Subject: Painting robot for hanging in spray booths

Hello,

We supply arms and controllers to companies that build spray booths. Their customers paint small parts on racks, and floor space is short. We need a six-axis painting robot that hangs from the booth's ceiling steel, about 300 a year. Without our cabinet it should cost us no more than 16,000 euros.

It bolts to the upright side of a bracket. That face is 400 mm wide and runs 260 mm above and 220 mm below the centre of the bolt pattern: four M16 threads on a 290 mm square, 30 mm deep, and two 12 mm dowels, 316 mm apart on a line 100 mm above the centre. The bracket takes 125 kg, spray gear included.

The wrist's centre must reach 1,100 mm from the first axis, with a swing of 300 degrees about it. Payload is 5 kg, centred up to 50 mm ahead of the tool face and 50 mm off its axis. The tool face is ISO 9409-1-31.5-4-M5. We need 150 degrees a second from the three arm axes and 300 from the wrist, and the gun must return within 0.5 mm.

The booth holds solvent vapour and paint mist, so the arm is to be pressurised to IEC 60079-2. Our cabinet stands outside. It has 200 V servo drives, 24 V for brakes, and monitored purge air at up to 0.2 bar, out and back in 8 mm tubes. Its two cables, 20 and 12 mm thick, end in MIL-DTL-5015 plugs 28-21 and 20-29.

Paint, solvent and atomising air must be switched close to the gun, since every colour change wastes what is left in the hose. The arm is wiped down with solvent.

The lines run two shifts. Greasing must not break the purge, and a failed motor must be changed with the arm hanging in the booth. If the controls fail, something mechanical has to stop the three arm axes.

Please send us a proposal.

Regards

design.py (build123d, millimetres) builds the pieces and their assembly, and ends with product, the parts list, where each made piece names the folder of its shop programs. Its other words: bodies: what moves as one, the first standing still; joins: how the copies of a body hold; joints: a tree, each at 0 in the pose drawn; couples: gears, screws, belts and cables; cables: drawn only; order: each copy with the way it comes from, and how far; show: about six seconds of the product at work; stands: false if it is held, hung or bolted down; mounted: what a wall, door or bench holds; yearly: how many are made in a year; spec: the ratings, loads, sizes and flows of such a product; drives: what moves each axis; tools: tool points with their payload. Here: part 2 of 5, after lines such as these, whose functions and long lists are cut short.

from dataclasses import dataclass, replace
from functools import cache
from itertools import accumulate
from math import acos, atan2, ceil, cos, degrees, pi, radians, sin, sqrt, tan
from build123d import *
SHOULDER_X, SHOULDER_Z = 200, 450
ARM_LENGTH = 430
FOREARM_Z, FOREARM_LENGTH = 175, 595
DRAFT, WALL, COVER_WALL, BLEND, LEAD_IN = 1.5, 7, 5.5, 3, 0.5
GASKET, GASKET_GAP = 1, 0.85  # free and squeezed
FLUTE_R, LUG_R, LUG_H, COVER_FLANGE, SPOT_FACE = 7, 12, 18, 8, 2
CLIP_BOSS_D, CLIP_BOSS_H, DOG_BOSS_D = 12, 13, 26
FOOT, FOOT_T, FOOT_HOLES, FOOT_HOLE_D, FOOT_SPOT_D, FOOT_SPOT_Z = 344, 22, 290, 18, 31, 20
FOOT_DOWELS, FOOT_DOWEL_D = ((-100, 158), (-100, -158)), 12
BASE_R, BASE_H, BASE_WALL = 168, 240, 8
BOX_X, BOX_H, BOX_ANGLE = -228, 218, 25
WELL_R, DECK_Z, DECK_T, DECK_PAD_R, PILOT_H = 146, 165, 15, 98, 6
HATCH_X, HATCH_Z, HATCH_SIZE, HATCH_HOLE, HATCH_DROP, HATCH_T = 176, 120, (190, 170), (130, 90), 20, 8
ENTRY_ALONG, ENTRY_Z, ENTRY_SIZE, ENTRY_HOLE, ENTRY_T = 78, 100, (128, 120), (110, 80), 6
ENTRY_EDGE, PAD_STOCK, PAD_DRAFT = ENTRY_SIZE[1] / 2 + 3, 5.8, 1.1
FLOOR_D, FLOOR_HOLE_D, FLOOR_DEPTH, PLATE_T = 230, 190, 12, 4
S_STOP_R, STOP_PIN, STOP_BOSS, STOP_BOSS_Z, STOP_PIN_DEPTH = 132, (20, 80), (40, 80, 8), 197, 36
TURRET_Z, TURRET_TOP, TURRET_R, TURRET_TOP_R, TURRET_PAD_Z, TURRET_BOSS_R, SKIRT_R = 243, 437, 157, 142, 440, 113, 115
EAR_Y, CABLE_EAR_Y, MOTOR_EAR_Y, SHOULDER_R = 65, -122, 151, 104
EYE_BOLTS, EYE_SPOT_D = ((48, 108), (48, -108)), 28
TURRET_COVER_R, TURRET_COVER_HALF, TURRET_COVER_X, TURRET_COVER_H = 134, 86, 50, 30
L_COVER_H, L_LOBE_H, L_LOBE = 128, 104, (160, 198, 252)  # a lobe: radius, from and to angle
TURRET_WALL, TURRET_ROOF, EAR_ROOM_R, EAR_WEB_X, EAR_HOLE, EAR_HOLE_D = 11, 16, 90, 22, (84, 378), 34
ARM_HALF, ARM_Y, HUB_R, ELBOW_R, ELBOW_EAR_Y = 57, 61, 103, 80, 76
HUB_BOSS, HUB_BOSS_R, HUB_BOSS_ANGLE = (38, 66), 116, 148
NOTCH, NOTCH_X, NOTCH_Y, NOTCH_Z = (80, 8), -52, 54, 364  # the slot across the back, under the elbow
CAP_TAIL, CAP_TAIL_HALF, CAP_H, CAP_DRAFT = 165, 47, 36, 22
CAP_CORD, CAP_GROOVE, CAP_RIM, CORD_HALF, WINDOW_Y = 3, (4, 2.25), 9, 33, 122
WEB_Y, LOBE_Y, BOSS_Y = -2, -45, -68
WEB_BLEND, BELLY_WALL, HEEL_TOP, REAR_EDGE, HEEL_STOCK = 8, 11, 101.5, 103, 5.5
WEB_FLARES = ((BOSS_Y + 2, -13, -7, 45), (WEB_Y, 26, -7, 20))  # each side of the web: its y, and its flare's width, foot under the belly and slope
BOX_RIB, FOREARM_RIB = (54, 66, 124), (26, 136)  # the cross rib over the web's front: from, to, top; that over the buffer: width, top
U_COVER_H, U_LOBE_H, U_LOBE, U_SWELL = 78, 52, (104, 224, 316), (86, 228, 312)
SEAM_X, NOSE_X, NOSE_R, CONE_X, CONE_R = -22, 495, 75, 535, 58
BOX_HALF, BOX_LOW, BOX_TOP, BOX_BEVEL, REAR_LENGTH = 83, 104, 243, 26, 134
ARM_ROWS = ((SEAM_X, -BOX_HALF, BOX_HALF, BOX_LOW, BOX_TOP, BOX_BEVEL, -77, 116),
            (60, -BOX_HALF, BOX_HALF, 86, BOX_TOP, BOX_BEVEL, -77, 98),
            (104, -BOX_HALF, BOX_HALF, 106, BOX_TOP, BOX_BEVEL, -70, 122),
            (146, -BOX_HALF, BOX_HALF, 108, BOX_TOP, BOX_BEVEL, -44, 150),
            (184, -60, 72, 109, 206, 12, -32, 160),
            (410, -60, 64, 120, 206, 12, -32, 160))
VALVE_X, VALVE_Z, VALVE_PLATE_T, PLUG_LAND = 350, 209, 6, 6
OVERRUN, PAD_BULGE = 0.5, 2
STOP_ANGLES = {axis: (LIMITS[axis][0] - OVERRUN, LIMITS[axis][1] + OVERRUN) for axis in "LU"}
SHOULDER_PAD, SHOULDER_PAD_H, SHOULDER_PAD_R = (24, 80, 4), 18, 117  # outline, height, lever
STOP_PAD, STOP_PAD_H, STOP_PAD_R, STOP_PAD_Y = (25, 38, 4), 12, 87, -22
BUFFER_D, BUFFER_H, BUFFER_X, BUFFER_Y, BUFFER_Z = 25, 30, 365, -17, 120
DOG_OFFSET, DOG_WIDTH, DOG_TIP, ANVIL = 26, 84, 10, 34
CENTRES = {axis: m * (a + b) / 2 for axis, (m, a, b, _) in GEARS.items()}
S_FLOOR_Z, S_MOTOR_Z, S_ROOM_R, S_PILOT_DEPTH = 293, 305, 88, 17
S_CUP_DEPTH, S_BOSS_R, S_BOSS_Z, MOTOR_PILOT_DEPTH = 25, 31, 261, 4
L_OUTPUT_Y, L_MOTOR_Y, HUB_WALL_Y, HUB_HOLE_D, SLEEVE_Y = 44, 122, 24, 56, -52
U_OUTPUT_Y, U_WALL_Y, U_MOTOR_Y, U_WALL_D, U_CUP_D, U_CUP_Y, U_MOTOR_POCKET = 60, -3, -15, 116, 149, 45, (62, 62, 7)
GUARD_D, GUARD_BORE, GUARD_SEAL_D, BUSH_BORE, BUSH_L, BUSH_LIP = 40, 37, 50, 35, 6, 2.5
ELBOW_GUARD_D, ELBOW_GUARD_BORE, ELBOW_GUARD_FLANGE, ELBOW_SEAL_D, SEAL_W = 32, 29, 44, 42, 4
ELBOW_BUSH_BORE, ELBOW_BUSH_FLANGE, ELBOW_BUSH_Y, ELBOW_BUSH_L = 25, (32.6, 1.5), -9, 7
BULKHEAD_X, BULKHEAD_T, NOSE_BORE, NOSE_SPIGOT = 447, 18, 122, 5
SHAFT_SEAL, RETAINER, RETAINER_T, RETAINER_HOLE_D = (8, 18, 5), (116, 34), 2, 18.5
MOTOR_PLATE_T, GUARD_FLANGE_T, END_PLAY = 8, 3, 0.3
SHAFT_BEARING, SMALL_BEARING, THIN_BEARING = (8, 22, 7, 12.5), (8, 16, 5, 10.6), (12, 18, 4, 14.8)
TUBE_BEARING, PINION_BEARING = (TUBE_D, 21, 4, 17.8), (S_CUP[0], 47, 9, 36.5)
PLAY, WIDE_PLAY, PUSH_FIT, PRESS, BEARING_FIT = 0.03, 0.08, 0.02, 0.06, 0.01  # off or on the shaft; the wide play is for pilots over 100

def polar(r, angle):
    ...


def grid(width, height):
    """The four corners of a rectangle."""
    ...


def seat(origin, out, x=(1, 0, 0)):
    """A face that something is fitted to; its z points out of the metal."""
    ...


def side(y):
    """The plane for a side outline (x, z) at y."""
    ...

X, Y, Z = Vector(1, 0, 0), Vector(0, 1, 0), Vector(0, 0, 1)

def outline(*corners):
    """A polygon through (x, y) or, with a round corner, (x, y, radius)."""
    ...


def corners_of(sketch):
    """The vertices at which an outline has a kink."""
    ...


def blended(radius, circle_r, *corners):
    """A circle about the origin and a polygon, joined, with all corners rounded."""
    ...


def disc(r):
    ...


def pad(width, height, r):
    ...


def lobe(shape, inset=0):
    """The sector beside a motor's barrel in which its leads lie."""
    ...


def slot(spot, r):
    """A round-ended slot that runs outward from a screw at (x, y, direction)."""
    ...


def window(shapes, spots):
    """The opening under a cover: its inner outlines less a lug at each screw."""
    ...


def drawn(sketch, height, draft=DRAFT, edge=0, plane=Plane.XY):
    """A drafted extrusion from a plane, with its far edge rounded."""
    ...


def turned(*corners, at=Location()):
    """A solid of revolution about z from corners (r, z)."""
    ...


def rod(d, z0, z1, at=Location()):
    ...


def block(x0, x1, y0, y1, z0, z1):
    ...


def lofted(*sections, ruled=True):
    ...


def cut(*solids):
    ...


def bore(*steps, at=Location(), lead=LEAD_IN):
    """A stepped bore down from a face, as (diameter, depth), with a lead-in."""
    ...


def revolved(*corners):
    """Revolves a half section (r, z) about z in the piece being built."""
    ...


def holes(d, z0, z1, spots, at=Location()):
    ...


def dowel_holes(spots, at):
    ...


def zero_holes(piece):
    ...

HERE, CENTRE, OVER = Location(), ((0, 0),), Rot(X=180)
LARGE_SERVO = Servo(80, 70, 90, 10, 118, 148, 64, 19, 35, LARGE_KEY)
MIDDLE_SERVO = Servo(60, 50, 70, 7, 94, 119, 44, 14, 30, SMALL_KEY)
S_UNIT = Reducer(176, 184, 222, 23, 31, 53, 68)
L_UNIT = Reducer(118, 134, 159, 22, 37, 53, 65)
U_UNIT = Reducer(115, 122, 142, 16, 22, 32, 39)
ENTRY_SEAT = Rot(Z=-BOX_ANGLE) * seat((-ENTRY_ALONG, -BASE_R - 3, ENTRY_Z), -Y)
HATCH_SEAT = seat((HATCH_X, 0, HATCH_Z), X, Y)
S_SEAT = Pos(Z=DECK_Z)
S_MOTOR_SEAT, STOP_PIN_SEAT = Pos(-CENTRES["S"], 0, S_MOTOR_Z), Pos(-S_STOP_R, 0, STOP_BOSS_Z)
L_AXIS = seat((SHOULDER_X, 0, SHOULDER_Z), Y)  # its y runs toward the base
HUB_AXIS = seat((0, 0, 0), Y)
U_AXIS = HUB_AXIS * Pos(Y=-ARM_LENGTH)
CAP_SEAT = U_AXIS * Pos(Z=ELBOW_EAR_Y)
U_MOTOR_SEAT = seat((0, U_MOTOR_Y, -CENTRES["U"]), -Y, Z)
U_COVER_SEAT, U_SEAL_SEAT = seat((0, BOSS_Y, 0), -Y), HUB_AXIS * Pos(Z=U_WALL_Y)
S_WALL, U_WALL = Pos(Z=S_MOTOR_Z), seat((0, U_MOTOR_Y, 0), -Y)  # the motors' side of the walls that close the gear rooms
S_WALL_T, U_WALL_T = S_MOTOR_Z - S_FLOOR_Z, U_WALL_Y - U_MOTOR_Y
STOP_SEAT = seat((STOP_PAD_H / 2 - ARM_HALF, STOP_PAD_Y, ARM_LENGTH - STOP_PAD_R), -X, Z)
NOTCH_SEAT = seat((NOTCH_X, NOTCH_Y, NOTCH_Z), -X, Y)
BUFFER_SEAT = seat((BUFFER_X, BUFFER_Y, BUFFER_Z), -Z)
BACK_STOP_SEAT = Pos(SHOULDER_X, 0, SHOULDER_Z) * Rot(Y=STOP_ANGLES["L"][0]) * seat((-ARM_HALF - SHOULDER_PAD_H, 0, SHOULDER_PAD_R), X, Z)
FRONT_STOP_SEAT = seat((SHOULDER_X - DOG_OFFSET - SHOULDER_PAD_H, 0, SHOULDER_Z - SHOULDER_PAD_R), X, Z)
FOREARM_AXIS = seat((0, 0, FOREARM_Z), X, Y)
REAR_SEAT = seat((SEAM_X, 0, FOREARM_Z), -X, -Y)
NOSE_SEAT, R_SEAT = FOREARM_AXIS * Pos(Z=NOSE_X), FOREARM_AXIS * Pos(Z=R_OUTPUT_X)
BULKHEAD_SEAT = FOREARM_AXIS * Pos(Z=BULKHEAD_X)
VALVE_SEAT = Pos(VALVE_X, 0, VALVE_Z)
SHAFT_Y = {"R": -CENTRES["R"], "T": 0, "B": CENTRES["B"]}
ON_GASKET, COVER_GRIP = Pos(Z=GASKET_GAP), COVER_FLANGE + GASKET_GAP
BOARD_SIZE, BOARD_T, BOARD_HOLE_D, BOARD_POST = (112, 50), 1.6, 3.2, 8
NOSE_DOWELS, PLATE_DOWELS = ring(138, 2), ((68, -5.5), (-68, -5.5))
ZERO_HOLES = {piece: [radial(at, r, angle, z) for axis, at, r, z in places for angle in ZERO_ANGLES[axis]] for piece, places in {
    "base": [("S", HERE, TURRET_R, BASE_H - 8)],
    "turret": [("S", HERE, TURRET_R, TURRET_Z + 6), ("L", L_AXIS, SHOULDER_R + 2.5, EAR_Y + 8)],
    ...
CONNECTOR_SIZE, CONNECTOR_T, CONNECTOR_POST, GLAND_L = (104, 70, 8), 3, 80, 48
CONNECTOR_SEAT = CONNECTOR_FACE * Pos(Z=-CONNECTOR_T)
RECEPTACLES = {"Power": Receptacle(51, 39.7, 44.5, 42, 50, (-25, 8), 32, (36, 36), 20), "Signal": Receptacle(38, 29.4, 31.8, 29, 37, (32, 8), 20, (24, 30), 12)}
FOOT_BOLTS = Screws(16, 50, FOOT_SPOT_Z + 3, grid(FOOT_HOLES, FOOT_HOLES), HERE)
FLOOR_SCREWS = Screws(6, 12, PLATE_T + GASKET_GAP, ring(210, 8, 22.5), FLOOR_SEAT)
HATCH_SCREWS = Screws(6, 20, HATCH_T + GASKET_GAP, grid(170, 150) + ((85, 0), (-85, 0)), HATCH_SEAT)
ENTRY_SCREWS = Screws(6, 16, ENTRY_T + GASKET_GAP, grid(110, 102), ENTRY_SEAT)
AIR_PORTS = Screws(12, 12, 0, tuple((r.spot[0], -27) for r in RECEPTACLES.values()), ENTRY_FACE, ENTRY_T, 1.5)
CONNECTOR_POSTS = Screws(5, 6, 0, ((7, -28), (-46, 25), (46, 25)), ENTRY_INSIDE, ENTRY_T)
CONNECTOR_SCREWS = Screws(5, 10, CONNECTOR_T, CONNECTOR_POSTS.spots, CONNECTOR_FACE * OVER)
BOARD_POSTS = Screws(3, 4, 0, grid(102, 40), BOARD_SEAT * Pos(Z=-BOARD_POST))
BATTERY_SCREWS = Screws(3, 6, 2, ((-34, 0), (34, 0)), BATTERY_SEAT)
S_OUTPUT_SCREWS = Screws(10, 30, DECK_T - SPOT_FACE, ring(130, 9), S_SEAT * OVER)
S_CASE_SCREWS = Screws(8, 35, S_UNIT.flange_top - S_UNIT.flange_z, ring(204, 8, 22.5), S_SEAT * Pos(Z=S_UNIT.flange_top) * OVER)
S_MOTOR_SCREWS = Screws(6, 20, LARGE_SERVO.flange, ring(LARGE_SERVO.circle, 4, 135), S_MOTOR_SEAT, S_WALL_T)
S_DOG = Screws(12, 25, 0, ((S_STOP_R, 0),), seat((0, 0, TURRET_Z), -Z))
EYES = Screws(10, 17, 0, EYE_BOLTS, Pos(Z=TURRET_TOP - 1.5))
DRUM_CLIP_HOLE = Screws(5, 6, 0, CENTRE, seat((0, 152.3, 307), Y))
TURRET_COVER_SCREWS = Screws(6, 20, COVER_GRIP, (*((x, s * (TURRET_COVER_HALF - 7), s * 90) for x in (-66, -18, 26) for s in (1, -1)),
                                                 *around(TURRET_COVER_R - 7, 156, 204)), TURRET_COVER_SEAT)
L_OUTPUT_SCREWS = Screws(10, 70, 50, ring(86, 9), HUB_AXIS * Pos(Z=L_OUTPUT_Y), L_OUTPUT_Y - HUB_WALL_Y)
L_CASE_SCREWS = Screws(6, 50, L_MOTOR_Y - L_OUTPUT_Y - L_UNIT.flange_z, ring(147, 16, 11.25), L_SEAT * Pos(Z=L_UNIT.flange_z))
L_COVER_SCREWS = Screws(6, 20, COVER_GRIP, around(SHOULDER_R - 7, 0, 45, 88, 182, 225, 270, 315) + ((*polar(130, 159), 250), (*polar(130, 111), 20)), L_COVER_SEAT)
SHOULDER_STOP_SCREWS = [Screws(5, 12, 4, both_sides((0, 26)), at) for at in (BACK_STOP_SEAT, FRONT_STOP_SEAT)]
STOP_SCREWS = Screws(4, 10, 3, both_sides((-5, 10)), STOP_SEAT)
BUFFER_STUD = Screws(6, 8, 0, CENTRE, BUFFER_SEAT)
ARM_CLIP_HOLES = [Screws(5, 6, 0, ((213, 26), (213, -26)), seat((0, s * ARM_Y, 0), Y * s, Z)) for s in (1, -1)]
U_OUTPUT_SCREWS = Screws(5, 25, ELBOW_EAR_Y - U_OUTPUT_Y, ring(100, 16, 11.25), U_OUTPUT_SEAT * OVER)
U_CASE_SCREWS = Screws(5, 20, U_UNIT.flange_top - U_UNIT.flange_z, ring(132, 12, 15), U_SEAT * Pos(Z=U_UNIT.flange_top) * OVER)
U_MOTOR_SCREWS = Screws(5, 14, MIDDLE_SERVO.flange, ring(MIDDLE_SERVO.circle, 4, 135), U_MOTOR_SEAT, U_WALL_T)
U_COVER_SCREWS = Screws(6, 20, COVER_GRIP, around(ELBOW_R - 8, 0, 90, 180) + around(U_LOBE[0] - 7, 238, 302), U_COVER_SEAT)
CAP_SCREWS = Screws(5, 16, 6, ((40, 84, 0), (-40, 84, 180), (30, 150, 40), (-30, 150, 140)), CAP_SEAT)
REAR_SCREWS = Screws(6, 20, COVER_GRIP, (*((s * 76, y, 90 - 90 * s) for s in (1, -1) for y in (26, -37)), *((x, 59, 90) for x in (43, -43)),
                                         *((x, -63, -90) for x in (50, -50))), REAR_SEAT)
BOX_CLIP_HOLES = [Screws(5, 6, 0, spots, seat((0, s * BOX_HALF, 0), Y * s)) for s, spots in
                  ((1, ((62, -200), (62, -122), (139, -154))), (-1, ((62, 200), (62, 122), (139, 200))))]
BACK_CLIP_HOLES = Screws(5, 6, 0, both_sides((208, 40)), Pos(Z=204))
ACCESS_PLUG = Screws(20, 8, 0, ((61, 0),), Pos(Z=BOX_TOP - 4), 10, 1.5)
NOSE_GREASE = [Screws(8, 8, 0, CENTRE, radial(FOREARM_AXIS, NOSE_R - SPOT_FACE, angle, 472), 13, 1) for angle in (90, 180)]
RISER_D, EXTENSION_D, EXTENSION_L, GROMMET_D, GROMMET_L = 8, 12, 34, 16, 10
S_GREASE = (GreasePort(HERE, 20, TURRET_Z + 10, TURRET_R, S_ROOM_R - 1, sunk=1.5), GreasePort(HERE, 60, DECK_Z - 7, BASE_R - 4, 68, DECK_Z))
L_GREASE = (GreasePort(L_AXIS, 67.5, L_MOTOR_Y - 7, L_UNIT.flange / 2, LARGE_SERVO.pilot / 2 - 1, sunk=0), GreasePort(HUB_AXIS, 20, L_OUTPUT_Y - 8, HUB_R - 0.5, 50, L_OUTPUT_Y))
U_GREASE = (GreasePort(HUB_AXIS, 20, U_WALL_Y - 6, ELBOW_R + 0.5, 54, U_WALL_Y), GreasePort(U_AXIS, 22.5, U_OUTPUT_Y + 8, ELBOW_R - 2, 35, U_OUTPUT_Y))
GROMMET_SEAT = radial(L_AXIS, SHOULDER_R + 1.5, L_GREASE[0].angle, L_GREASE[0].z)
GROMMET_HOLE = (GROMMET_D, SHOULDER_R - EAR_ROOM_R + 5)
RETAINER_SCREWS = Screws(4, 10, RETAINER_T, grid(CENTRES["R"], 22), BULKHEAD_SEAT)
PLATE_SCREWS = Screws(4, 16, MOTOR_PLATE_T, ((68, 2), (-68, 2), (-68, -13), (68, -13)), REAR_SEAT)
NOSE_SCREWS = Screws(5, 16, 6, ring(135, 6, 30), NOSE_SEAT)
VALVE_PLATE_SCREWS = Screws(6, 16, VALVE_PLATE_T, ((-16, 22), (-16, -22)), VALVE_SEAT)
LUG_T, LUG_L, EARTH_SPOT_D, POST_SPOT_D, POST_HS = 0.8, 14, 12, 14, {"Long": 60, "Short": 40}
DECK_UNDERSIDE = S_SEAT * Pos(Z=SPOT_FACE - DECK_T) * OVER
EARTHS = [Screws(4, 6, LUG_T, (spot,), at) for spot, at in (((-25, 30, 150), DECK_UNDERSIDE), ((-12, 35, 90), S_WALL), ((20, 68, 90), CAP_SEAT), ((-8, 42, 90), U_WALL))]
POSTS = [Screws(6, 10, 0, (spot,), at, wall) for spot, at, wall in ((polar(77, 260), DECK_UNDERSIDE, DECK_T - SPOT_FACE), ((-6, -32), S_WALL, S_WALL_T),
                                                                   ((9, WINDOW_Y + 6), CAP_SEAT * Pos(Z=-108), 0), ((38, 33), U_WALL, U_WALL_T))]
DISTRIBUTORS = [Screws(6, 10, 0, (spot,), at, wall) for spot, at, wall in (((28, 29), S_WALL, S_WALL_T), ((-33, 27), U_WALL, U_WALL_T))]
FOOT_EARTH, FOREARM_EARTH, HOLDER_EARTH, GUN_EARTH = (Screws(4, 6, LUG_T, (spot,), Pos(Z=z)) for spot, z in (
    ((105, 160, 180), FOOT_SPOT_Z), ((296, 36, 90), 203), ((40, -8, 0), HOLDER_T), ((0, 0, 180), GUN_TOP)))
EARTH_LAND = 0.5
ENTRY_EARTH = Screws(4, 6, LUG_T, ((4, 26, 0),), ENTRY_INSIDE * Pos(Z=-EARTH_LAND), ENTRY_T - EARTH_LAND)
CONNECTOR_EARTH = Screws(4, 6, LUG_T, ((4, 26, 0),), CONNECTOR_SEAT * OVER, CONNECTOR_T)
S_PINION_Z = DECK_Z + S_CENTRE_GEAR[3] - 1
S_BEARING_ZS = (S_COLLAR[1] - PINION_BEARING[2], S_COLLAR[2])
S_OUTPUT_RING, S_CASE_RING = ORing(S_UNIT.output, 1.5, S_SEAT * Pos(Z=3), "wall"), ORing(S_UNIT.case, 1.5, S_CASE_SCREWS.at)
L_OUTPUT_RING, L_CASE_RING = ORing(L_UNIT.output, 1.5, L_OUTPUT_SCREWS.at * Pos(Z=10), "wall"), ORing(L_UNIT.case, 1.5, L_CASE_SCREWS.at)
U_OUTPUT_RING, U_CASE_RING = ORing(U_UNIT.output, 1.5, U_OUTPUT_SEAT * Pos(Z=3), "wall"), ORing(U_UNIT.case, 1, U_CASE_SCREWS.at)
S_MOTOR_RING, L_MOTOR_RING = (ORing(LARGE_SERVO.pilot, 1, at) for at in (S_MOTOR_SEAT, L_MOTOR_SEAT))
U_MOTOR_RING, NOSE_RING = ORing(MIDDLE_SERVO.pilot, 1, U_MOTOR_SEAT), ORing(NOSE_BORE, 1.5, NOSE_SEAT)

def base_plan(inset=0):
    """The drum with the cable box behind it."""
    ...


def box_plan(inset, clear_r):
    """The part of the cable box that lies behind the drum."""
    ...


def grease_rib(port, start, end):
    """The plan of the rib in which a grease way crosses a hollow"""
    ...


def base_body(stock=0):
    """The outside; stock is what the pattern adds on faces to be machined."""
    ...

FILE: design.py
@cache
def base_room():
    top = DECK_Z - DECK_T
    with BuildPart() as part:
        add(drawn(base_plan(BASE_WALL + 0.5), top - 14, edge=6, plane=Plane.XY.offset(14)))
        fillet(part.faces().sort_by(Axis.Z)[0].edges(), 5)
        add(drawn(box_plan(BASE_WALL + 5, WELL_R + 12), BOX_H - top, edge=4, plane=Plane.XY.offset(top - 13)))
        add(drawn(Pos(HATCH_X - 47, 0) * pad(60, HATCH_SIZE[0] - 6, 8), top - 16, edge=5, plane=Plane.XY.offset(15)))
        cut(turned((0, 0), (FLOOR_D / 2 + 10, 0), (FLOOR_D / 2 + 5, FLOOR_DEPTH + 16, 5), (0, FLOOR_DEPTH + 16)))
        cut(*(drawn(disc(10), -18, 4, 3, Plane(place)) for place in ENTRY_SCREWS.places()))
        add(drawn(Pos(0, -HATCH_DROP) * pad(*HATCH_HOLE, 12), -44, plane=Plane(HATCH_SEAT * Pos(Z=PAD_STOCK + 1))))
        add(drawn(pad(*ENTRY_HOLE, 12), -30, plane=Plane(ENTRY_SEAT * Pos(Z=PAD_STOCK + 1))))
        revolved((0, -5), (FLOOR_HOLE_D / 2 + 1, -5), (FLOOR_HOLE_D / 2, 40), (0, 40))
    return part.part


DECK_STEPS = ((S_UNIT.output, PILOT_H), (GUARD_SEAL_D, PILOT_H + GUARD_FLANGE_T), (GUARD_BORE, PILOT_H + DECK_T + 1))
BASE_SPOT_FACES = ((EARTHS[0], EARTH_SPOT_D), (POSTS[0], POST_SPOT_D), (FOOT_EARTH, EARTH_SPOT_D))


def make_base():
    with BuildPart() as part:
        add(base_body())
        cut(base_room())
        cut(bore((FLOOR_D, FLOOR_DEPTH), at=seat((0, 0, 0), -Z)))
        cut(bore(*DECK_STEPS, at=S_SEAT * Pos(Z=PILOT_H)), bore((STOP_PIN[0], STOP_PIN_DEPTH), at=STOP_PIN_SEAT))
        cut(rod(GUARD_D + 2, 0, 3, DECK_UNDERSIDE), *zero_holes("base"))
        cut(*S_GREASE[1].holes())
        cut(*holes(FOOT_HOLE_D, -1, FOOT_T, FOOT_BOLTS.spots), *holes(FOOT_DOWEL_D, -1, FOOT_T + 1, FOOT_DOWELS))
        cut(*holes(FOOT_SPOT_D, FOOT_SPOT_Z, FOOT_T + 1, FOOT_BOLTS.spots), *S_OUTPUT_SCREWS.passages(counterbore=3))
        cut(S_OUTPUT_RING.groove(), *(hole for screws, d in BASE_SPOT_FACES for hole in holes(d, 0, 3, screws.spots, screws.at)))
        cut(*(hole for screws in (FLOOR_SCREWS, HATCH_SCREWS, ENTRY_SCREWS, EARTHS[0], FOOT_EARTH, POSTS[0]) for hole in screws.tapped()))
    return part.part


def plate(shape, thickness, screws, *more):
    """A flat piece with the clearance holes of its screws."""
    with BuildPart() as part:
        with BuildSketch():
            add(shape)
            with Locations(*(spot[:2] for spot in screws.spots)):
                Circle(screws.clearance / 2, mode=Mode.SUBTRACT)
        extrude(amount=thickness)
        if more:
            cut(*more)
    return part.part


def gasket(shapes, opening, screws):
    with BuildSketch() as sketch:
        for shape in shapes:
            add(shape)
        add(opening, mode=Mode.SUBTRACT)
    return plate(sketch.sketch, GASKET, screws)


def inside(piece_seat, screws):
    """The seat of a screw pattern as a piece on piece_seat sees it."""
    return piece_seat.inverse() * screws.at


def make_floor_plate():
    return plate(disc(FLOOR_D / 2 - 1), PLATE_T, FLOOR_SCREWS)


def make_floor_gasket():
    return gasket([disc(FLOOR_D / 2 - 1)], disc(FLOOR_HOLE_D / 2 + 1), FLOOR_SCREWS)


def make_hatch():
    taps = [hole for s in (BOARD_POSTS, BATTERY_SCREWS) for hole in s.tapped(inside(HATCH_SEAT * ON_GASKET, s))]
    return plate(pad(*HATCH_SIZE, 8), HATCH_T, HATCH_SCREWS, *taps)


def make_hatch_gasket():
    return gasket([pad(*HATCH_SIZE, 8)], pad(152, 132, 12), HATCH_SCREWS)


ENTRY_TAPS = (*(r.gland_thread() for r in RECEPTACLES.values()), AIR_PORTS, CONNECTOR_POSTS, ENTRY_EARTH)
CONNECTOR_TAPS = (*(r.screws() for r in RECEPTACLES.values()), CONNECTOR_EARTH)


def make_entry_plate():
    at = ENTRY_SEAT * ON_GASKET
    taps = [hole for screws in ENTRY_TAPS for hole in screws.tapped(inside(at, screws))]
    return plate(pad(*ENTRY_SIZE, 8), ENTRY_T, ENTRY_SCREWS, *taps, *holes(EARTH_SPOT_D, 0, EARTH_LAND, ENTRY_EARTH.spots, inside(at, ENTRY_EARTH)))


def make_connector_plate():
    with BuildPart() as part:
        with BuildSketch():
            add(pad(*CONNECTOR_SIZE))
            for r in RECEPTACLES.values():
                with Locations(r.spot):
                    Circle((r.shell + 0.5) / 2, mode=Mode.SUBTRACT)
        extrude(amount=CONNECTOR_T)
        cut(*CONNECTOR_SCREWS.passages(inside(CONNECTOR_SEAT, CONNECTOR_SCREWS)))
        cut(*(hole for screws in CONNECTOR_TAPS for hole in screws.tapped(inside(CONNECTOR_SEAT, screws))))
    return part.part


def make_entry_gasket():
    return gasket([pad(*ENTRY_SIZE, 8)], pad(*ENTRY_HOLE, 12), ENTRY_SCREWS)


def make_encoder_board():
    with BuildPart() as part:
        with BuildSketch():
            Rectangle(*BOARD_SIZE)
            with Locations(*BOARD_POSTS.spots):
                Circle(BOARD_HOLE_D / 2, mode=Mode.SUBTRACT)
        extrude(amount=BOARD_T)
    return part.part


# ---------------------------------------------------------------- fluted covers
def channel(shape, floor, height):
    """A cut that widens from its floor to the end of a cover."""
    return drawn(shape, height, -DRAFT, plane=Plane.XY.offset(floor))


def rim_gap(screws):
    """How far a cover's rim stands off its seat; the elbow cap alone lies metal on metal."""
    return 0 if screws is CAP_SCREWS else GASKET_GAP


def flutes(screws, height, r=FLUTE_R):
    """The open channels in which a cover's screws sit."""
    return [channel(slot(spot, r), screws.grip - rim_gap(screws) + SPOT_FACE, height) for spot in screws.spots]


def bulges(screws, height, r=LUG_R):
    """The walls behind the flutes."""
    return [drawn(slot(spot, r), height, -DRAFT) for spot in screws.spots]


def dome(r, height, edge, crown):
    """A drafted barrel with a crowned end."""
    top = r - (height - crown) * tan(radians(DRAFT))
    with BuildPart() as part:
        with BuildSketch(Plane.XZ) as sketch:
            with BuildLine():
                Polyline((0, height), (0, 0), (r, 0), (top, height - crown))
                TangentArc((0, height), (top, height - crown), tangent=(1, 0))
            make_face()
            fillet(sketch.vertices().sort_by_distance((top, height - crown, 0))[0], edge)
        revolve(axis=Axis.Z)
    return Rot(Z=20) * part.part


def cover(body, room, screws):
    """A cast cover: its outside less its hollow, drilled and spot-faced."""
    with BuildPart() as part:
        add(body)
        cut(room)
        cut(*screws.passages(Pos(Z=-rim_gap(screws)), SPOT_FACE))
    return part.part


def largest(part):
    return part.solids().sort_by(SortBy.VOLUME)[-1]


def motor_cover_shapes(r, height, shape, lobe_height, screws):
    with BuildPart() as body:
        add(dome(r, height, 9, 7))
        add(drawn(lobe(shape), lobe_height, edge=5))
        fillet(body.edges(Select.NEW).filter_by_position(Axis.Z, 1, height), BLEND)
        cut(*flutes(screws, height))
    with BuildPart() as room:
        add(dome(r - COVER_WALL, height - COVER_WALL, 5, 6))
        add(drawn(lobe(shape, COVER_WALL), lobe_height - COVER_WALL, edge=3))
        cut(*bulges(screws, height))
    return body.part, largest(room), screws


def barrel_outlines(r, shape, inset=0):
    return [Rot(Z=20) * disc(r - inset), lobe(shape, inset)]


L_COVER_LOBE = (L_LOBE[0], 360 - L_LOBE[2], 360 - L_LOBE[1])  # as seen from the robot's left
SHOULDER_BARREL, ELBOW_BARREL = (SHOULDER_R, L_COVER_LOBE), (ELBOW_R - 1, U_LOBE)


def shoulder_motor_cover_shapes():
    return motor_cover_shapes(SHOULDER_R, L_COVER_H, L_COVER_LOBE, L_LOBE_H, L_COVER_SCREWS)


def make_shoulder_motor_cover():
    return cover(*shoulder_motor_cover_shapes())


def make_shoulder_gasket():
    return gasket(barrel_outlines(*SHOULDER_BARREL), window(barrel_outlines(*SHOULDER_BARREL, COVER_WALL), L_COVER_SCREWS.spots), L_COVER_SCREWS)


def elbow_motor_cover_shapes():
    return motor_cover_shapes(ELBOW_R - 1, U_COVER_H, U_LOBE, U_LOBE_H, U_COVER_SCREWS)


def make_elbow_motor_cover():
    return cover(*elbow_motor_cover_shapes())


def make_elbow_gasket():
    return gasket(barrel_outlines(*ELBOW_BARREL), window(barrel_outlines(*ELBOW_BARREL, COVER_WALL), U_COVER_SCREWS.spots), U_COVER_SCREWS)


def turret_cover_outline(inset=0):
    half = TURRET_COVER_HALF - inset
    with BuildSketch() as sketch:
        Circle(TURRET_COVER_R - inset)
        add(outline((TURRET_COVER_X - inset, -half), (TURRET_COVER_X - inset, half), (-200, half), (-200, -half)), mode=Mode.INTERSECT)
        fillet(corners_of(sketch), 10 - inset)
    return sketch.sketch


def turret_window():
    return window([turret_cover_outline(COVER_WALL)], TURRET_COVER_SCREWS.spots)


def turret_cover_shapes():
    """Its front is sloped, so that the lower arm can lean back over it."""
    slope = lambda drop: drawn(outline((-30, 36 - drop), (-30, 50), (56, 50), (56, 2 - drop), (-28, 36 - drop)), 200, 0, plane=side(100))
    with BuildPart() as body:
        add(drawn(turret_cover_outline(), TURRET_COVER_H, edge=5))
        cut(slope(0))
        cut(*flutes(TURRET_COVER_SCREWS, TURRET_COVER_H))
    with BuildPart() as room:
        add(drawn(turret_cover_outline(COVER_WALL), TURRET_COVER_H - COVER_WALL, edge=3))
        cut(slope(COVER_WALL + 0.5), *bulges(TURRET_COVER_SCREWS, TURRET_COVER_H))
    return body.part, largest(room), TURRET_COVER_SCREWS


def make_turret_cover():
    return cover(*turret_cover_shapes())


def make_turret_gasket():
    return gasket([turret_cover_outline()], turret_window(), TURRET_COVER_SCREWS)


# ---------------------------------------------------------------- turret
def drop_outline(inset=0):
    """The cable ear: the shoulder's circle, drawn out to the foot of the turret."""
    r, low, top = SHOULDER_R - inset, TURRET_Z - SHOULDER_Z + 6 + inset, TURRET_TOP - SHOULDER_Z - 7 - inset
    lean = 43
    tx, tz = polar(r, -lean)
    with BuildSketch() as sketch:
        with BuildLine():
            ThreePointArc((tx, tz), (0, r), (-sqrt(r * r - top * top), top))
            Polyline((-sqrt(r * r - top * top), top), (-175, top), (-175, low), (tx + (low - tz) * tan(radians(lean)), low), (tx, tz))
        make_face()
        fillet(corners_of(sketch), 14)
    return Pos(SHOULDER_X, SHOULDER_Z) * sketch.sketch


def fork_gap(grow=0):
    """The room between the ears in which the lower arm and the boss on its hub swing; half of the backward stop's pad stands out of its ramp."""
    back, half, lean = -ARM_HALF - SHOULDER_PAD_H / 2 - grow, HUB_BOSS[1] / 2 + 4 + grow, -STOP_ANGLES["L"][0]
    strip = [(Rot(Z=lean) * Pos(x, z)).position for x, z in ((0, 0), (0, 260), (back, 260), (back, 0))]
    sketch = blended(10, HUB_R + 6 + grow, *((p.X, p.Y) for p in strip))
    trough = lobe((HUB_BOSS_R + 5, HUB_BOSS_ANGLE, HUB_BOSS_ANGLE + lean + 17), -grow)
    at = Pos(SHOULDER_X, SHOULDER_Z)
    return drawn(at * sketch, 2 * (EAR_Y + grow), 0, plane=side(EAR_Y + grow)) + drawn(at * trough, 2 * half, 0, plane=side(half))


def stop_recess(size, run_out=0):
    """The seat of a stop pad, with room for it to bulge; it may run out toward -x."""
    length, width, r = size
    return Pos(-run_out / 2, 0) * pad(length + 2 * PAD_BULGE + run_out, width + 2 * PAD_BULGE, r + PAD_BULGE)


def back_stop_recess():
    return stop_recess(SHOULDER_PAD, SHOULDER_PAD[0] + 8)


def stop_beam():
    """It joins the ears across the drum's front, behind the land of the forward stop's pad"""
    x, _, z = FRONT_STOP_SEAT.position
    return outline((x - 30, z + 40), (x - 3, z + 40), (x - 3, z - 20, 10), (x - 30, z - 47))


@cache
def turret_body(stock=0):
    ear, ear_h, foot = Plane(L_AXIS * Pos(Z=EAR_Y)), MOTOR_EAR_Y - EAR_Y + stock, DECK_Z + S_UNIT.flange_top
    rib = outline((60, TURRET_Z + 6, 10), (145, TURRET_Z + 6, 14), (255, 375, 10), (60, 375, 10))
    with BuildPart() as part:
        revolved((0, TURRET_Z), (TURRET_R, TURRET_Z), (TURRET_TOP_R, TURRET_TOP, 5), (80, TURRET_TOP + 2.5), (0, TURRET_TOP + 2.5))
        revolved((0, foot - stock), (TURRET_BOSS_R, foot - stock), (TURRET_BOSS_R, TURRET_Z - 8), (SKIRT_R, TURRET_Z - 6), (SKIRT_R, TURRET_Z), (0, TURRET_Z))
        add(drawn(stop_beam(), 2 * EAR_Y, 0, plane=side(EAR_Y)))
        add(drawn(stop_recess(SHOULDER_PAD), 4 + stock, plane=Plane(FRONT_STOP_SEAT * Pos(Z=-4))))
        cut(fork_gap())
        add(drawn(turret_cover_outline(-1), TURRET_PAD_Z - TURRET_TOP + 2 + stock, plane=Plane.XY.offset(TURRET_TOP - 2)))
        add(drawn(drop_outline(), -CABLE_EAR_Y - EAR_Y, edge=7, plane=side(-EAR_Y)))
        fillet(part.edges(Select.NEW).filter_by_position(Axis.Y, CABLE_EAR_Y - 1, -EAR_Y - 0.1), BLEND)
        add(drawn(rib, -12, edge=4, plane=side(EAR_Y)) + [drawn(shape, ear_h, plane=ear) for shape in barrel_outlines(*SHOULDER_BARREL, -2.5)])
        fillet(part.edges(Select.NEW).filter_by_position(Axis.Y, EAR_Y + 0.1, MOTOR_EAR_Y), BLEND)
    return part.part


def s_gear_room():
    """Its roof carries the boss for the bearings of pinion S"""
    foot = S_CASE_SCREWS.at.position.Z
    with BuildPart() as part:
        revolved((0, foot - 5), (S_ROOM_R + 1.5, foot - 5), (S_ROOM_R, S_FLOOR_Z, 3), (0, S_FLOOR_Z))
        cut(drawn(slot((-CENTRES["S"], 0, 180), S_BOSS_R), S_BOSS_Z - S_FLOOR_Z - 1, edge=2, plane=Plane.XY.offset(S_FLOOR_Z + 1)))
    return part.part


def s_motor_pad():
    """The raised face that takes motor S, the seal and the harness's fittings."""
    return Pos(-33, 0) * pad(150, 86, 9)


def clip_bosses(*patterns):
    """Bosses inside a wall, behind blind holes; they are slim enough to freeze with the wall."""
    return [drawn(disc(CLIP_BOSS_D / 2), -CLIP_BOSS_H, 6, 3, Plane(place)) for screws in patterns for place in screws.places()]


@cache
def turret_room(stock=0):
    """The hollow: the drum, the cable way in the right ear and the motor's room in the left.

    The left ear carries the whole arm. Its plate runs on into the drum as a web, its barrel is a closed ring,
    and only a hole for the motor's leads pierces the drum's wall."""
    wall, seat_y = TURRET_WALL, L_OUTPUT_Y + L_UNIT.flange_z
    floor, roof = TURRET_Z + wall, TURRET_TOP - TURRET_ROOF
    ear = lambda y: Plane(L_AXIS * Pos(Z=y))
    with BuildPart() as motor_room:
        add(drawn(lobe(L_COVER_LOBE, COVER_WALL), seat_y + 4 - MOTOR_EAR_Y - 5, edge=5, plane=ear(MOTOR_EAR_Y + 5)))
        cut(turned((0, TURRET_Z), (TURRET_R, TURRET_Z), (TURRET_TOP_R, TURRET_TOP), (0, TURRET_TOP)), rod(2 * SHOULDER_R, 0, MOTOR_EAR_Y + 6, L_AXIS))
        add(rod(EAR_HOLE_D, seat_y + 10, MOTOR_EAR_Y, seat((EAR_HOLE[0], 0, EAR_HOLE[1]), Y)))
        add(drawn(Rot(Z=20) * disc(EAR_ROOM_R), seat_y + 2 - MOTOR_EAR_Y - 5, edge=6, plane=ear(MOTOR_EAR_Y + 5)))
        cut(*(drawn(slot(spot, LUG_R), -LUG_H - 6, edge=4, plane=ear(MOTOR_EAR_Y + 6)) for spot in L_COVER_SCREWS.spots))
    with BuildPart() as part:
        revolved((0, floor), (TURRET_R - wall - 1, floor, 6), (TURRET_TOP_R - wall + 1, roof, 6), (0, roof))
        cut(fork_gap(wall))
        cut(drawn(Pos(EAR_WEB_X + 75, (EAR_Y + seat_y + 2) / 2) * pad(150, seat_y + 2 - EAR_Y, 6), TURRET_TOP - TURRET_Z, 0, plane=Plane.XY.offset(TURRET_Z)))
        add(drawn(drop_outline(WALL), -CABLE_EAR_Y - EAR_Y - 2 * WALL - 1, edge=5, plane=side(-EAR_Y - WALL - 1)))
        cut(turned((0, S_MOTOR_Z - 2), (S_ROOM_R + WALL + 1, S_MOTOR_Z - 2, 6), (S_ROOM_R + WALL + 3, floor, 6), (112, floor), (112, TURRET_Z), (0, TURRET_Z)))
        cut(drawn(s_motor_pad(), 19 + stock, plane=Plane.XY.offset(S_MOTOR_Z - 19)))
        cut(*(drawn(disc(13), -30, 3, 4, Plane(place)) for place in EYES.places()), drawn(disc(DOG_BOSS_D / 2), -39, 2, 4, Plane(S_DOG.places()[0])))
        cut(*clip_bosses(DRUM_CLIP_HOLE), drawn(grease_rib(S_GREASE[0], S_ROOM_R, TURRET_R), 12, 6, 3, Plane.XY.offset(floor - 3)))
        cut(drawn(pad(SHOULDER_PAD[0] + 10, 2 * EAR_Y + 30, 6), -20, edge=4, plane=Plane(BACK_STOP_SEAT)))
        add(drawn(turret_cover_outline(COVER_WALL), -28, plane=Plane.XY.offset(TURRET_PAD_Z + 5)))
        cut(*(drawn(slot(spot, LUG_R), -LUG_H - 10, edge=4, plane=Plane.XY.offset(TURRET_PAD_Z + 6)) for spot in TURRET_COVER_SCREWS.spots))
        add(motor_room.part)
    return part.part


SEAL_STEPS, SEAL_SEATS = ((GUARD_SEAL_D, SEAL_W), (GUARD_D + 4, 13)), (Pos(Z=S_MOTOR_Z), L_AXIS * Pos(Z=-EAR_Y))
S_BEARING_SEAT = S_MOTOR_SEAT * Pos(Z=-MOTOR_PILOT_DEPTH)
S_BEARING_STEPS = tuple((d, S_BEARING_SEAT.position.Z - z) for d, z in ((PINION_BEARING[1], S_PINION_Z + S_BEARING_ZS[0] - END_PLAY), (PINION_BEARING[1] - 4, S_BOSS_Z - 1)))

def make_turret():
    seat_y = L_OUTPUT_Y + L_UNIT.flange_z
    with BuildPart() as part:
        add(turret_body())
        cut(turret_room())
        cut(s_gear_room())
        cut(bore((S_UNIT.case, S_PILOT_DEPTH), at=S_CASE_SCREWS.at))
        cut(bore((LARGE_SERVO.pilot, MOTOR_PILOT_DEPTH), at=S_MOTOR_SEAT), *(bore(*SEAL_STEPS, at=at) for at in SEAL_SEATS))
        cut(bore(*S_BEARING_STEPS, at=S_BEARING_SEAT), *zero_holes("turret"))
        cut(rod(L_UNIT.flange + 3, seat_y, seat_y + 10, L_AXIS))
        cut(bore((L_UNIT.case, seat_y - EAR_Y + 1), at=L_CASE_SCREWS.at))
        cut(*holes(EYE_SPOT_D, 0, 4, EYES.spots, EYES.at), *(seal.groove() for seal in (S_CASE_RING, S_MOTOR_RING, L_CASE_RING)))
        cut(drawn(back_stop_recess(), SHOULDER_PAD_H, 0, plane=Plane(BACK_STOP_SEAT)))
        cut(*S_GREASE[0].holes(), rod(GROMMET_D, -GROMMET_HOLE[1], 0, GROMMET_SEAT))
        cut(*(hole for screws in TURRET_TAPS for hole in screws.tapped()))
    return part.part


TURRET_TAPS = (S_CASE_SCREWS, *S_MOTOR_SCREWS.half_blind(), S_DOG, *SHOULDER_STOP_SCREWS, EARTHS[1], POSTS[1], DISTRIBUTORS[0], EYES, DRUM_CLIP_HOLE,
               TURRET_COVER_SCREWS, L_CASE_SCREWS, L_COVER_SCREWS)


# ---------------------------------------------------------------- lower arm
def arm_outline(inset=0):
    """The lower arm from the side: hub, flare, shank and elbow."""
    hub, elbow, half = HUB_R - inset, ELBOW_R + 1 - inset, ARM_HALF - inset
    with BuildSketch() as sketch:
        add(Rot(Z=90) * disc(hub))
        add(Pos(0, ARM_LENGTH) * Rot(Z=-90) * disc(elbow))
        add(outline((half, 0), (half, ARM_LENGTH), (-half, ARM_LENGTH), (-half, 0)))
        fillet([v for v in corners_of(sketch) if v.Y < ARM_LENGTH / 2], 40 + inset)
        fillet(corners_of(sketch), 20 + inset)
    return sketch.sketch


def keyhole(inset=0):
    """The elbow cap's outline; its tail points along +y, to the shoulder."""
    half, tail = CAP_TAIL_HALF - inset, CAP_TAIL - inset
    with BuildSketch() as sketch:
        add(Rot(Z=90) * disc(ELBOW_R - 3 - inset))
        add(outline((half, 0), (half, tail, 34 - inset), (-half, tail, 34 - inset), (-half, 0)))
        fillet(corners_of(sketch), 10 + inset)
    return sketch.sketch


def cord_line(inset=0):
    """The middle of the cap's seal, which passes inside its screws."""
    half = CORD_HALF - inset
    with BuildSketch() as sketch:
        add(Rot(Z=90) * disc(ELBOW_R - 3 - CAP_RIM / 2 - inset))
        with Locations((0, WINDOW_Y / 2)):
            SlotCenterToCenter(WINDOW_Y, 2 * half, rotation=90)
        fillet(corners_of(sketch), 20 + inset)
    return sketch.sketch


def cable_window():
    return Pos(0, WINDOW_Y - 1) * pad(54, 56, 25)


def swung(angle, x, z):
    """A place (x, z) about a joint, as the link beyond it sees it at that angle."""
    spot = (Rot(Y=-angle) * Pos(x, 0, z)).position
    return spot.X, spot.Z


def dog_outline():
    """The dog on the hub's front, whose underside meets the turret's forward pad"""
    root, tip = HUB_R - 30, SHOULDER_PAD_R + SHOULDER_PAD[0] / 2 + BLEND
    corners = ((0, root), (0, tip), (DOG_TIP, tip), (DOG_TIP + tip - root, root))
    return outline(*((*swung(STOP_ANGLES["L"][1], x - DOG_OFFSET, -reach), 4) for x, reach in corners))


def anvil_outline():
    """The forearm's buffer lands on it"""
    face = BUFFER_Z - BUFFER_H
    return Pos(0, ARM_LENGTH) * outline(*((*swung(-STOP_ANGLES["U"][1], BUFFER_X + x, face - ANVIL + z), 4) for x, z in grid(ANVIL + 4, 2 * ANVIL)))


@cache
def lower_arm_body(stock=0):
    with BuildPart() as part:
        add(drawn(arm_outline(), ARM_Y, edge=11, plane=side(0)))
        add(drawn(Rot(Z=HUB_BOSS_ANGLE) * Pos(HUB_BOSS_R - 15, 0) * pad(30, HUB_BOSS[0], 7), HUB_BOSS[1] / 2, edge=4, plane=side(0)))
        add(drawn(dog_outline(), DOG_WIDTH / 2, edge=3, plane=side(0)))
        mirror(about=Plane.XZ)
        add(drawn(anvil_outline(), ANVIL, edge=3, plane=side(0)))
        add(drawn(keyhole(-1.2), 28 + stock, plane=Plane(CAP_SEAT * Pos(Z=-28))))
        cut(turned((0, -stock), (U_SWELL[0] + 3, -stock), (U_SWELL[0] + 5, -70), (0, -70), at=U_AXIS))
        # the swept room of the upper arm's lobe
        cut(turned((0, LOBE_Y + 3), (U_LOBE[0] + 5, LOBE_Y + 3, 4), (U_LOBE[0] + 6, -70), (0, -70), at=U_AXIS))
    return part.part


@cache
def lower_arm_room():
    with BuildPart() as part:
        add(drawn(arm_outline(WALL), ARM_Y - WALL, edge=6, plane=side(0)))
        cut(drawn(Pos(-ARM_HALF, SHOULDER_PAD_R) * pad(64, 20, 6), ARM_Y, 0, plane=side(0)))  # a rib where the turret's pad meets the back
        mirror(about=Plane.XZ)
        cut(turned((0, 70), (ELBOW_R + 2, 70), (ELBOW_R + 2, 8), (U_SWELL[0] + 10, 7, 5), (U_SWELL[0] + 11, -35, 4), (U_LOBE[0] + 12, -35, 8), (U_LOBE[0] + 13, -70), (0, -70), at=U_AXIS))
        cut(turned((0, HUB_WALL_Y), (56, HUB_WALL_Y, 5), (72, ARM_Y), (0, ARM_Y), at=HUB_AXIS))
        cut(turned((0, SLEEVE_Y + 2), (30, SLEEVE_Y + 2, 2), (36, -ARM_Y), (0, -ARM_Y), at=HUB_AXIS))
        cut(drawn(Pos(4, 0) * pad(STOP_PAD[0] + 30, STOP_PAD[1] + 24, 8), -24, edge=4, plane=Plane(STOP_SEAT * Pos(Z=STOP_PAD_H / 2))))
        cut(drawn(pad(NOTCH[0] + 30, NOTCH[1] + 2 * WALL, 5), -2 * WALL, edge=4, plane=Plane(NOTCH_SEAT * Pos(Z=WALL))))
        cut(drawn(grease_rib(L_GREASE[1], L_GREASE[1].inner, HUB_R), L_GREASE[1].z - 9 - ARM_Y, edge=4, plane=Plane(HUB_AXIS * Pos(Z=ARM_Y))))
        cut(*clip_bosses(*ARM_CLIP_HOLES), drawn(pad(44, 30, 8), -11, 6, 3, Plane(ZERO_HOLES["lower arm"][0])))
        cut(drawn(disc(10), -28, -4, plane=Plane(POSTS[2].places()[0] * Pos(Z=SPOT_FACE))))
        add(drawn(cable_window(), -42, plane=Plane(CAP_SEAT * Pos(Z=5))))
    return part.part


CUP_STEPS = ((U_CUP_D, U_CUP_Y), (U_UNIT.case + 4, U_OUTPUT_Y - 6), (U_UNIT.output, U_OUTPUT_Y), (ELBOW_GUARD_FLANGE, U_OUTPUT_Y + GUARD_FLANGE_T), (GUARD_BORE, ELBOW_EAR_Y + 1))


def elbow_stop_recess():
    return Rot(Z=180) * stop_recess(STOP_PAD, 10)


def make_lower_arm():
    with BuildPart() as part:
        add(lower_arm_body())
        cut(lower_arm_room())
        cut(bore((L_UNIT.output, ARM_Y - L_OUTPUT_Y), (HUB_HOLE_D, ARM_Y), at=HUB_AXIS * Pos(Z=ARM_Y)))
        cut(rod(GUARD_SEAL_D, SLEEVE_Y, SLEEVE_Y + 5, HUB_AXIS))
        cut(rod(GUARD_D, -ARM_Y - 1, SLEEVE_Y + 1, HUB_AXIS))
        cut(bore(*CUP_STEPS, at=U_AXIS * OVER))
        cut(L_OUTPUT_RING.groove(), U_OUTPUT_RING.groove(), bore((GUARD_BORE, 1), at=CAP_SEAT))
        cut(*holes(POST_SPOT_D, 0, 3, POSTS[2].spots, POSTS[2].at), *zero_holes("lower arm"))
        cut(*U_OUTPUT_SCREWS.passages(), drawn(elbow_stop_recess(), STOP_PAD_H, 0, plane=Plane(STOP_SEAT)))
        with BuildSketch(Plane(NOTCH_SEAT)):
            SlotOverall(*NOTCH)
        extrude(amount=2 * WALL, mode=Mode.SUBTRACT)
        cut(*L_GREASE[1].holes(), *U_GREASE[1].holes())
        cut(*(hole for screws in LOWER_ARM_TAPS for hole in screws.tapped()))
    return part.part


LOWER_ARM_TAPS = (L_OUTPUT_SCREWS, CAP_SCREWS, STOP_SCREWS, EARTHS[2], POSTS[2], *ARM_CLIP_HOLES)


def buffer_pad(size, height, screws):
    """A block of polyurethane, 95 Shore A; the screws' heads lie deeper than it is squeezed."""
    with BuildPart() as part:
        extrude(pad(*size), amount=height)
        cut(*screws.passages(HERE, height))
    return part.part


def make_stop_pad():
    return buffer_pad(STOP_PAD, STOP_PAD_H, STOP_SCREWS)


def make_shoulder_stop_pad():
    return buffer_pad(SHOULDER_PAD, SHOULDER_PAD_H, SHOULDER_STOP_SCREWS[0])


def elbow_cap_shapes():
    """Its thick-walled tail is screwed down hard, and holds the round head out as a beam; a soft cord in the rim seals it."""
    with BuildPart() as body:
        add(drawn(keyhole(), CAP_H, CAP_DRAFT, 4))
        cut(*flutes(CAP_SCREWS, CAP_H, FLUTE_R - 1))
    with BuildPart() as room:
        add(drawn(keyhole(COVER_WALL), CAP_H - 5, CAP_DRAFT, 3))
        add(drawn(cord_line(CAP_RIM / 2), CAP_H), mode=Mode.INTERSECT)
    return body.part, room.part, CAP_SCREWS


def make_elbow_cap():
    width, depth = CAP_GROOVE
    with BuildPart() as part:
        add(cover(*elbow_cap_shapes()))
        extrude(cord_line(-width / 2) - cord_line(width / 2), amount=depth, mode=Mode.SUBTRACT)
    return part.part


def make_cap_seal():
    path = cord_line().faces()[0].outer_wire()
    with BuildPart() as part:
        with BuildSketch(Plane(path @ 0, x_dir=Z, z_dir=path % 0)):
            Circle(CAP_CORD / 2)
        sweep(path=path)
    return part.part


# ---------------------------------------------------------------- upper arm
def arm_profile(right, left, low, top, bevel, step_y, step_z, inset=0):
    """The upper arm across x: a flat, chamfered back, and a step along the lower right side. Back and belly fall away from the parting."""
    right, left, low, top = right + inset, left - inset, low + inset, top - inset
    step_y, step_z, bevel = step_y + inset, step_z + inset, bevel - inset / 4
    fall = lambda y: abs(y) * tan(radians(2))
    r = 5
    return ((0, top), (right + bevel / 2, top - fall(right + bevel / 2), r), (right, top - bevel, r), (right, step_z, r), (step_y, low + fall(step_y), r),
            (0, low), (left - 6, low + fall(left - 6), r), (left, low + 12, r), (left, top - bevel, r), (left - bevel / 2, top - fall(left - bevel / 2), r))


def arm_section(x, *row, inset=0):
    return Plane.YZ.offset(x) * outline(*arm_profile(*row, inset))


def belly(x, rise=0):
    """A place (x, z) on the middle of the box's belly, or above it."""
    (x0, z0), (x1, z1) = next(((a[0], a[3]), (b[0], b[3])) for a, b in zip(ARM_ROWS, ARM_ROWS[1:]) if x <= b[0])
    return x, z0 + (z1 - z0) * (x - x0) / (x1 - x0) + rise


def web_outline():
    """The elbow's boss and the web that carries the box on it. Under the rear cover is the heel that meets the lower arm's pad"""
    root, tip = (swung(STOP_ANGLES["U"][0], -ARM_HALF - STOP_PAD_H / 2, -reach) for reach in (30, STOP_PAD_R + STOP_PAD[0] / 2 + 1))
    back = SEAM_X - HEEL_STOCK
    return blended(1.5 * WEB_BLEND, ELBOW_R + 0.5, (52, 0), (*belly(66, -6), 2 * WEB_BLEND), (*belly(104, 8), BLEND), (back, BOX_LOW + 7, BLEND),
                   (back, HEEL_TOP, BLEND), (tip[0], HEEL_TOP, BLEND), (*tip, BLEND), root)


def web():
    """Both its sides flare into the box's belly."""
    with BuildPart() as part:
        for face, flare, rise, slope in WEB_FLARES:
            add(drawn(web_outline(), WEB_Y - face - flare, plane=side(WEB_Y)))
            back, keel = (belly(x, rise + abs(flare) * tan(radians(slope))) for x in (SEAM_X - 14, ARM_ROWS[1][0]))
            flank = outline((-130, -120, 30), (130, -120, 30), (130, 165, 25), (*keel, WEB_BLEND), (*back, BLEND), (-130, 175, 25))
            cut(drawn(flank, flare, slope, WEB_BLEND, side(face + flare)))
    return part.part


def web_hollow():
    back = SEAM_X + 4 + WALL
    return blended(WEB_BLEND + WALL / 2, ELBOW_R + 0.5 - WALL, (back, 0), (52 - BELLY_WALL, 0), (BOX_RIB[0] + 1, 135), (back, 135))


def box_floor():
    """The thick belly over the web, with a cross rib over each of the web's ends that leads its load to the box's sides."""
    start, end, top = BOX_RIB
    return outline((SEAM_X - 10, 70), (SEAM_X - 10, top), (SEAM_X + LUG_H, top, BLEND), (*belly(SEAM_X + LUG_H, BELLY_WALL), WALL), (*belly(start, BELLY_WALL), WALL), (start, top, 5),
                   (end, top, 5), (*belly(end, BELLY_WALL), WALL), belly(116, 4), (116, 70))


def valve_pad():
    return outline((-34, 0), (-31, 38, 8), (24, 38, 8), (27, 0), (24, -38, 8), (-31, -38, 8))


@cache
def upper_arm_body(stock=0):
    spigot_y = U_OUTPUT_Y - U_UNIT.flange_top
    with BuildPart() as part:
        add(lofted(*(arm_section(*row) for row in ARM_ROWS)))
        add(turned((0, 382), (24, 382), (NOSE_R, 404, 12), (NOSE_R, NOSE_X + stock), (0, NOSE_X + stock), at=FOREARM_AXIS * Rot(Z=90)))
        add(web())
        if not stock:
            cut(block(SEAM_X - 10, SEAM_X, -BOX_HALF, BOX_HALF, REAR_EDGE, BOX_TOP))
        add(drawn(Rot(Z=20) * disc(ELBOW_R - 2), 4 + stock, plane=side(BOSS_Y + 4)))
        add(drawn(lobe(U_SWELL), -BOSS_Y - 20, plane=side(WEB_Y)))
        add(drawn(lobe(U_LOBE, -0.5), LOBE_Y - BOSS_Y + stock, plane=side(LOBE_Y)))
        add(turned((0, -3), (U_CUP_D / 2 - 1.5, -3), (U_CUP_D / 2 - 2.3, spigot_y + stock), (0, spigot_y + stock), at=HUB_AXIS))
        add(drawn(valve_pad(), 8 + stock, 0, plane=Plane(VALVE_SEAT * Pos(Z=-8))))
    return part.part


@cache
def upper_arm_room():
    """The hollow: box and forearm up to the bulkhead, the web, and the room of motor U."""
    rows = ((SEAM_X - 5, *ARM_ROWS[0][1:]), *((x - 2, *row) for x, *row in ARM_ROWS[1:-1]), (ARM_ROWS[-1][0] + 8, *ARM_ROWS[-1][1:]))
    rear, wall_x = Plane(REAR_SEAT * Pos(Z=6)), BULKHEAD_X - BULKHEAD_T
    lugs = [drawn(slot(spot, LUG_R - 2), -LUG_H - 6, edge=4, plane=rear) for spot in REAR_SCREWS.spots]
    ribbed = U_COVER_SCREWS.spots[0:3:2]  # the two lugs on the barrel's thin wall run on as ribs to the motor's wall, which feeds them
    with BuildPart() as boss:
        add(drawn(web_hollow(), U_MOTOR_Y - BOSS_Y - WALL - 3, edge=5, plane=side(U_MOTOR_Y - SPOT_FACE)))
        fillet(boss.faces().sort_by(Axis.Y)[-1].edges(), 5)
        add(rod(2 * (ELBOW_R - 9), -14, 5, U_COVER_SEAT))
        add(drawn(lobe(U_LOBE, COVER_WALL), -22, edge=4, plane=side(BOSS_Y - 5)))
        cut(*(drawn(slot(spot, LUG_R), -LUG_H - 6, edge=4, plane=side(BOSS_Y - 6)) for spot in U_COVER_SCREWS.spots if spot not in ribbed), *lugs)
        cut(*(drawn(slot(spot, LUG_R), BOSS_Y - 6 - U_MOTOR_Y, plane=side(BOSS_Y - 6)) for spot in ribbed))
    with BuildPart() as part:
        add(lofted(*(arm_section(*row, inset=WALL - 1) for row in rows)))
        add(turned((0, 406), (58, 406), (NOSE_R - WALL, 411, 5), (NOSE_R - WALL, wall_x, 5), (0, wall_x), at=FOREARM_AXIS * Rot(Z=90)))
        cut(*lugs)
        cut(*(drawn(Pos(x, y) * pad(w, h, 5), -LUG_H - 4, edge=3, plane=rear) for x, y, w, h in ((76, 7.5, 28, 58), (-76, 7.5, 28, 58), (0, 61, 100, 28),
                                                                                                    (78, -48, 24, 22), (-78, -48, 24, 22))))
        cut(*(drawn(shape, 2 * BOX_HALF, 0, plane=side(BOX_HALF)) for shape in (box_floor(), Pos(BUFFER_X, FOREARM_RIB[1] - 15) * pad(FOREARM_RIB[0], 30, 5))))
        cut(*clip_bosses(*BOX_CLIP_HOLES, BACK_CLIP_HOLES, FOREARM_EARTH))
        cut(*(drawn(disc(11), -19, 6, 3, Plane(place)) for place in VALVE_PLATE_SCREWS.places()), drawn(disc(19), -10, 10, 2, Plane(ACCESS_PLUG.places()[0])))
        add(boss.part)
    return part.part


# In the bulkhead each bearing stands on a shoulder, under the retainer, and its seal has a smaller seat of its own behind it.
SHAFT_SEAT, SHAFT_SEAL_STEPS = (SHAFT_BEARING[1] - BEARING_FIT, SHAFT_BEARING[2]), ((SHAFT_SEAL[1], SHAFT_SEAL[2] + 1), (14, BULKHEAD_T - SHAFT_BEARING[2] + 2))
FRONT_BEARING_STEPS = ((SMALL_BEARING[1] - BEARING_FIT, SMALL_BEARING[2]), (13, SMALL_BEARING[2] + 1))
U_MOTOR_STEPS = ((MIDDLE_SERVO.pilot, MOTOR_PILOT_DEPTH), (34, U_WALL_T + 1))
U_SEAL_STEPS = ((ELBOW_SEAL_D, SEAL_W), (ELBOW_GUARD_D + 1, U_WALL_Y - ELBOW_BUSH_Y + ELBOW_BUSH_FLANGE[1]), (ELBOW_GUARD_BORE, U_WALL_T + 1))


def make_upper_arm():
    with BuildPart() as part:
        add(upper_arm_body())
        cut(upper_arm_room())
        cut(bore((U_UNIT.case, U_OUTPUT_Y - U_UNIT.flange_top - U_WALL_Y), at=U_CASE_SCREWS.at))
        cut(rod(U_WALL_D, 0, 3, U_WALL))
        cut(drawn(pad(*U_MOTOR_POCKET), U_MOTOR_Y - BOSS_Y + 1, 0, plane=Plane(U_MOTOR_SEAT)))
        cut(bore(*U_MOTOR_STEPS, at=U_MOTOR_SEAT), bore(*U_SEAL_STEPS, at=U_SEAL_SEAT))
        cut(*U_GREASE[0].holes(), rod(BUFFER_D + 2 * PAD_BULGE, 0, 5, BUFFER_SEAT), *zero_holes("upper arm"))
        cut(*dowel_holes(NOSE_DOWELS, NOSE_SEAT), *dowel_holes(PLATE_DOWELS, REAR_SEAT))
        cut(bore((NOSE_BORE, NOSE_X - BULKHEAD_X), at=NOSE_SEAT))
        cut(*(bore(SHAFT_SEAT, at=BULKHEAD_SEAT * Pos(y, 0)) for y in SHAFT_Y.values()))
        cut(*(bore(*SHAFT_SEAL_STEPS, at=BULKHEAD_SEAT * Pos(y, 0, -SHAFT_SEAT[1])) for y in SHAFT_Y.values()))
        cut(*(hole for plug in (ACCESS_PLUG, *NOSE_GREASE) for hole in holes(plug.size + PLUG_LAND, 0, 6, plug.spots, plug.at)))
        cut(*(hole for screws in (FOREARM_EARTH, BACK_CLIP_HOLES) for hole in holes(EARTH_SPOT_D, 0, 4, screws.spots, screws.at)))
        cut(*(seal.groove() for seal in (U_CASE_RING, U_MOTOR_RING, NOSE_RING)))
        cut(*(hole for screws in UPPER_ARM_TAPS for hole in screws.tapped()))
    return part.part


UPPER_ARM_TAPS = (U_CASE_SCREWS, *U_MOTOR_SCREWS.half_blind(), U_COVER_SCREWS, REAR_SCREWS, PLATE_SCREWS, NOSE_SCREWS, VALVE_PLATE_SCREWS,
                  RETAINER_SCREWS, BUFFER_STUD, ACCESS_PLUG, *NOSE_GREASE, EARTHS[3], POSTS[3], DISTRIBUTORS[1], FOREARM_EARTH, *BOX_CLIP_HOLES, BACK_CLIP_HOLES)


def rear_outline(inset=0):
    """The box's section as seen from behind."""
    return outline(*((-y, z - FOREARM_Z, *r) for y, z, *r in arm_profile(*ARM_ROWS[0][1:], inset)))


def rear_channels(grow=0):
    """The wide channels in the rear cover's back and belly, each with two screws."""
    return [Pos(0, y) * pad(w + 2 * grow, 40 + 2 * grow, FLUTE_R + grow) for w, y in ((100, 72), (114, -76))]
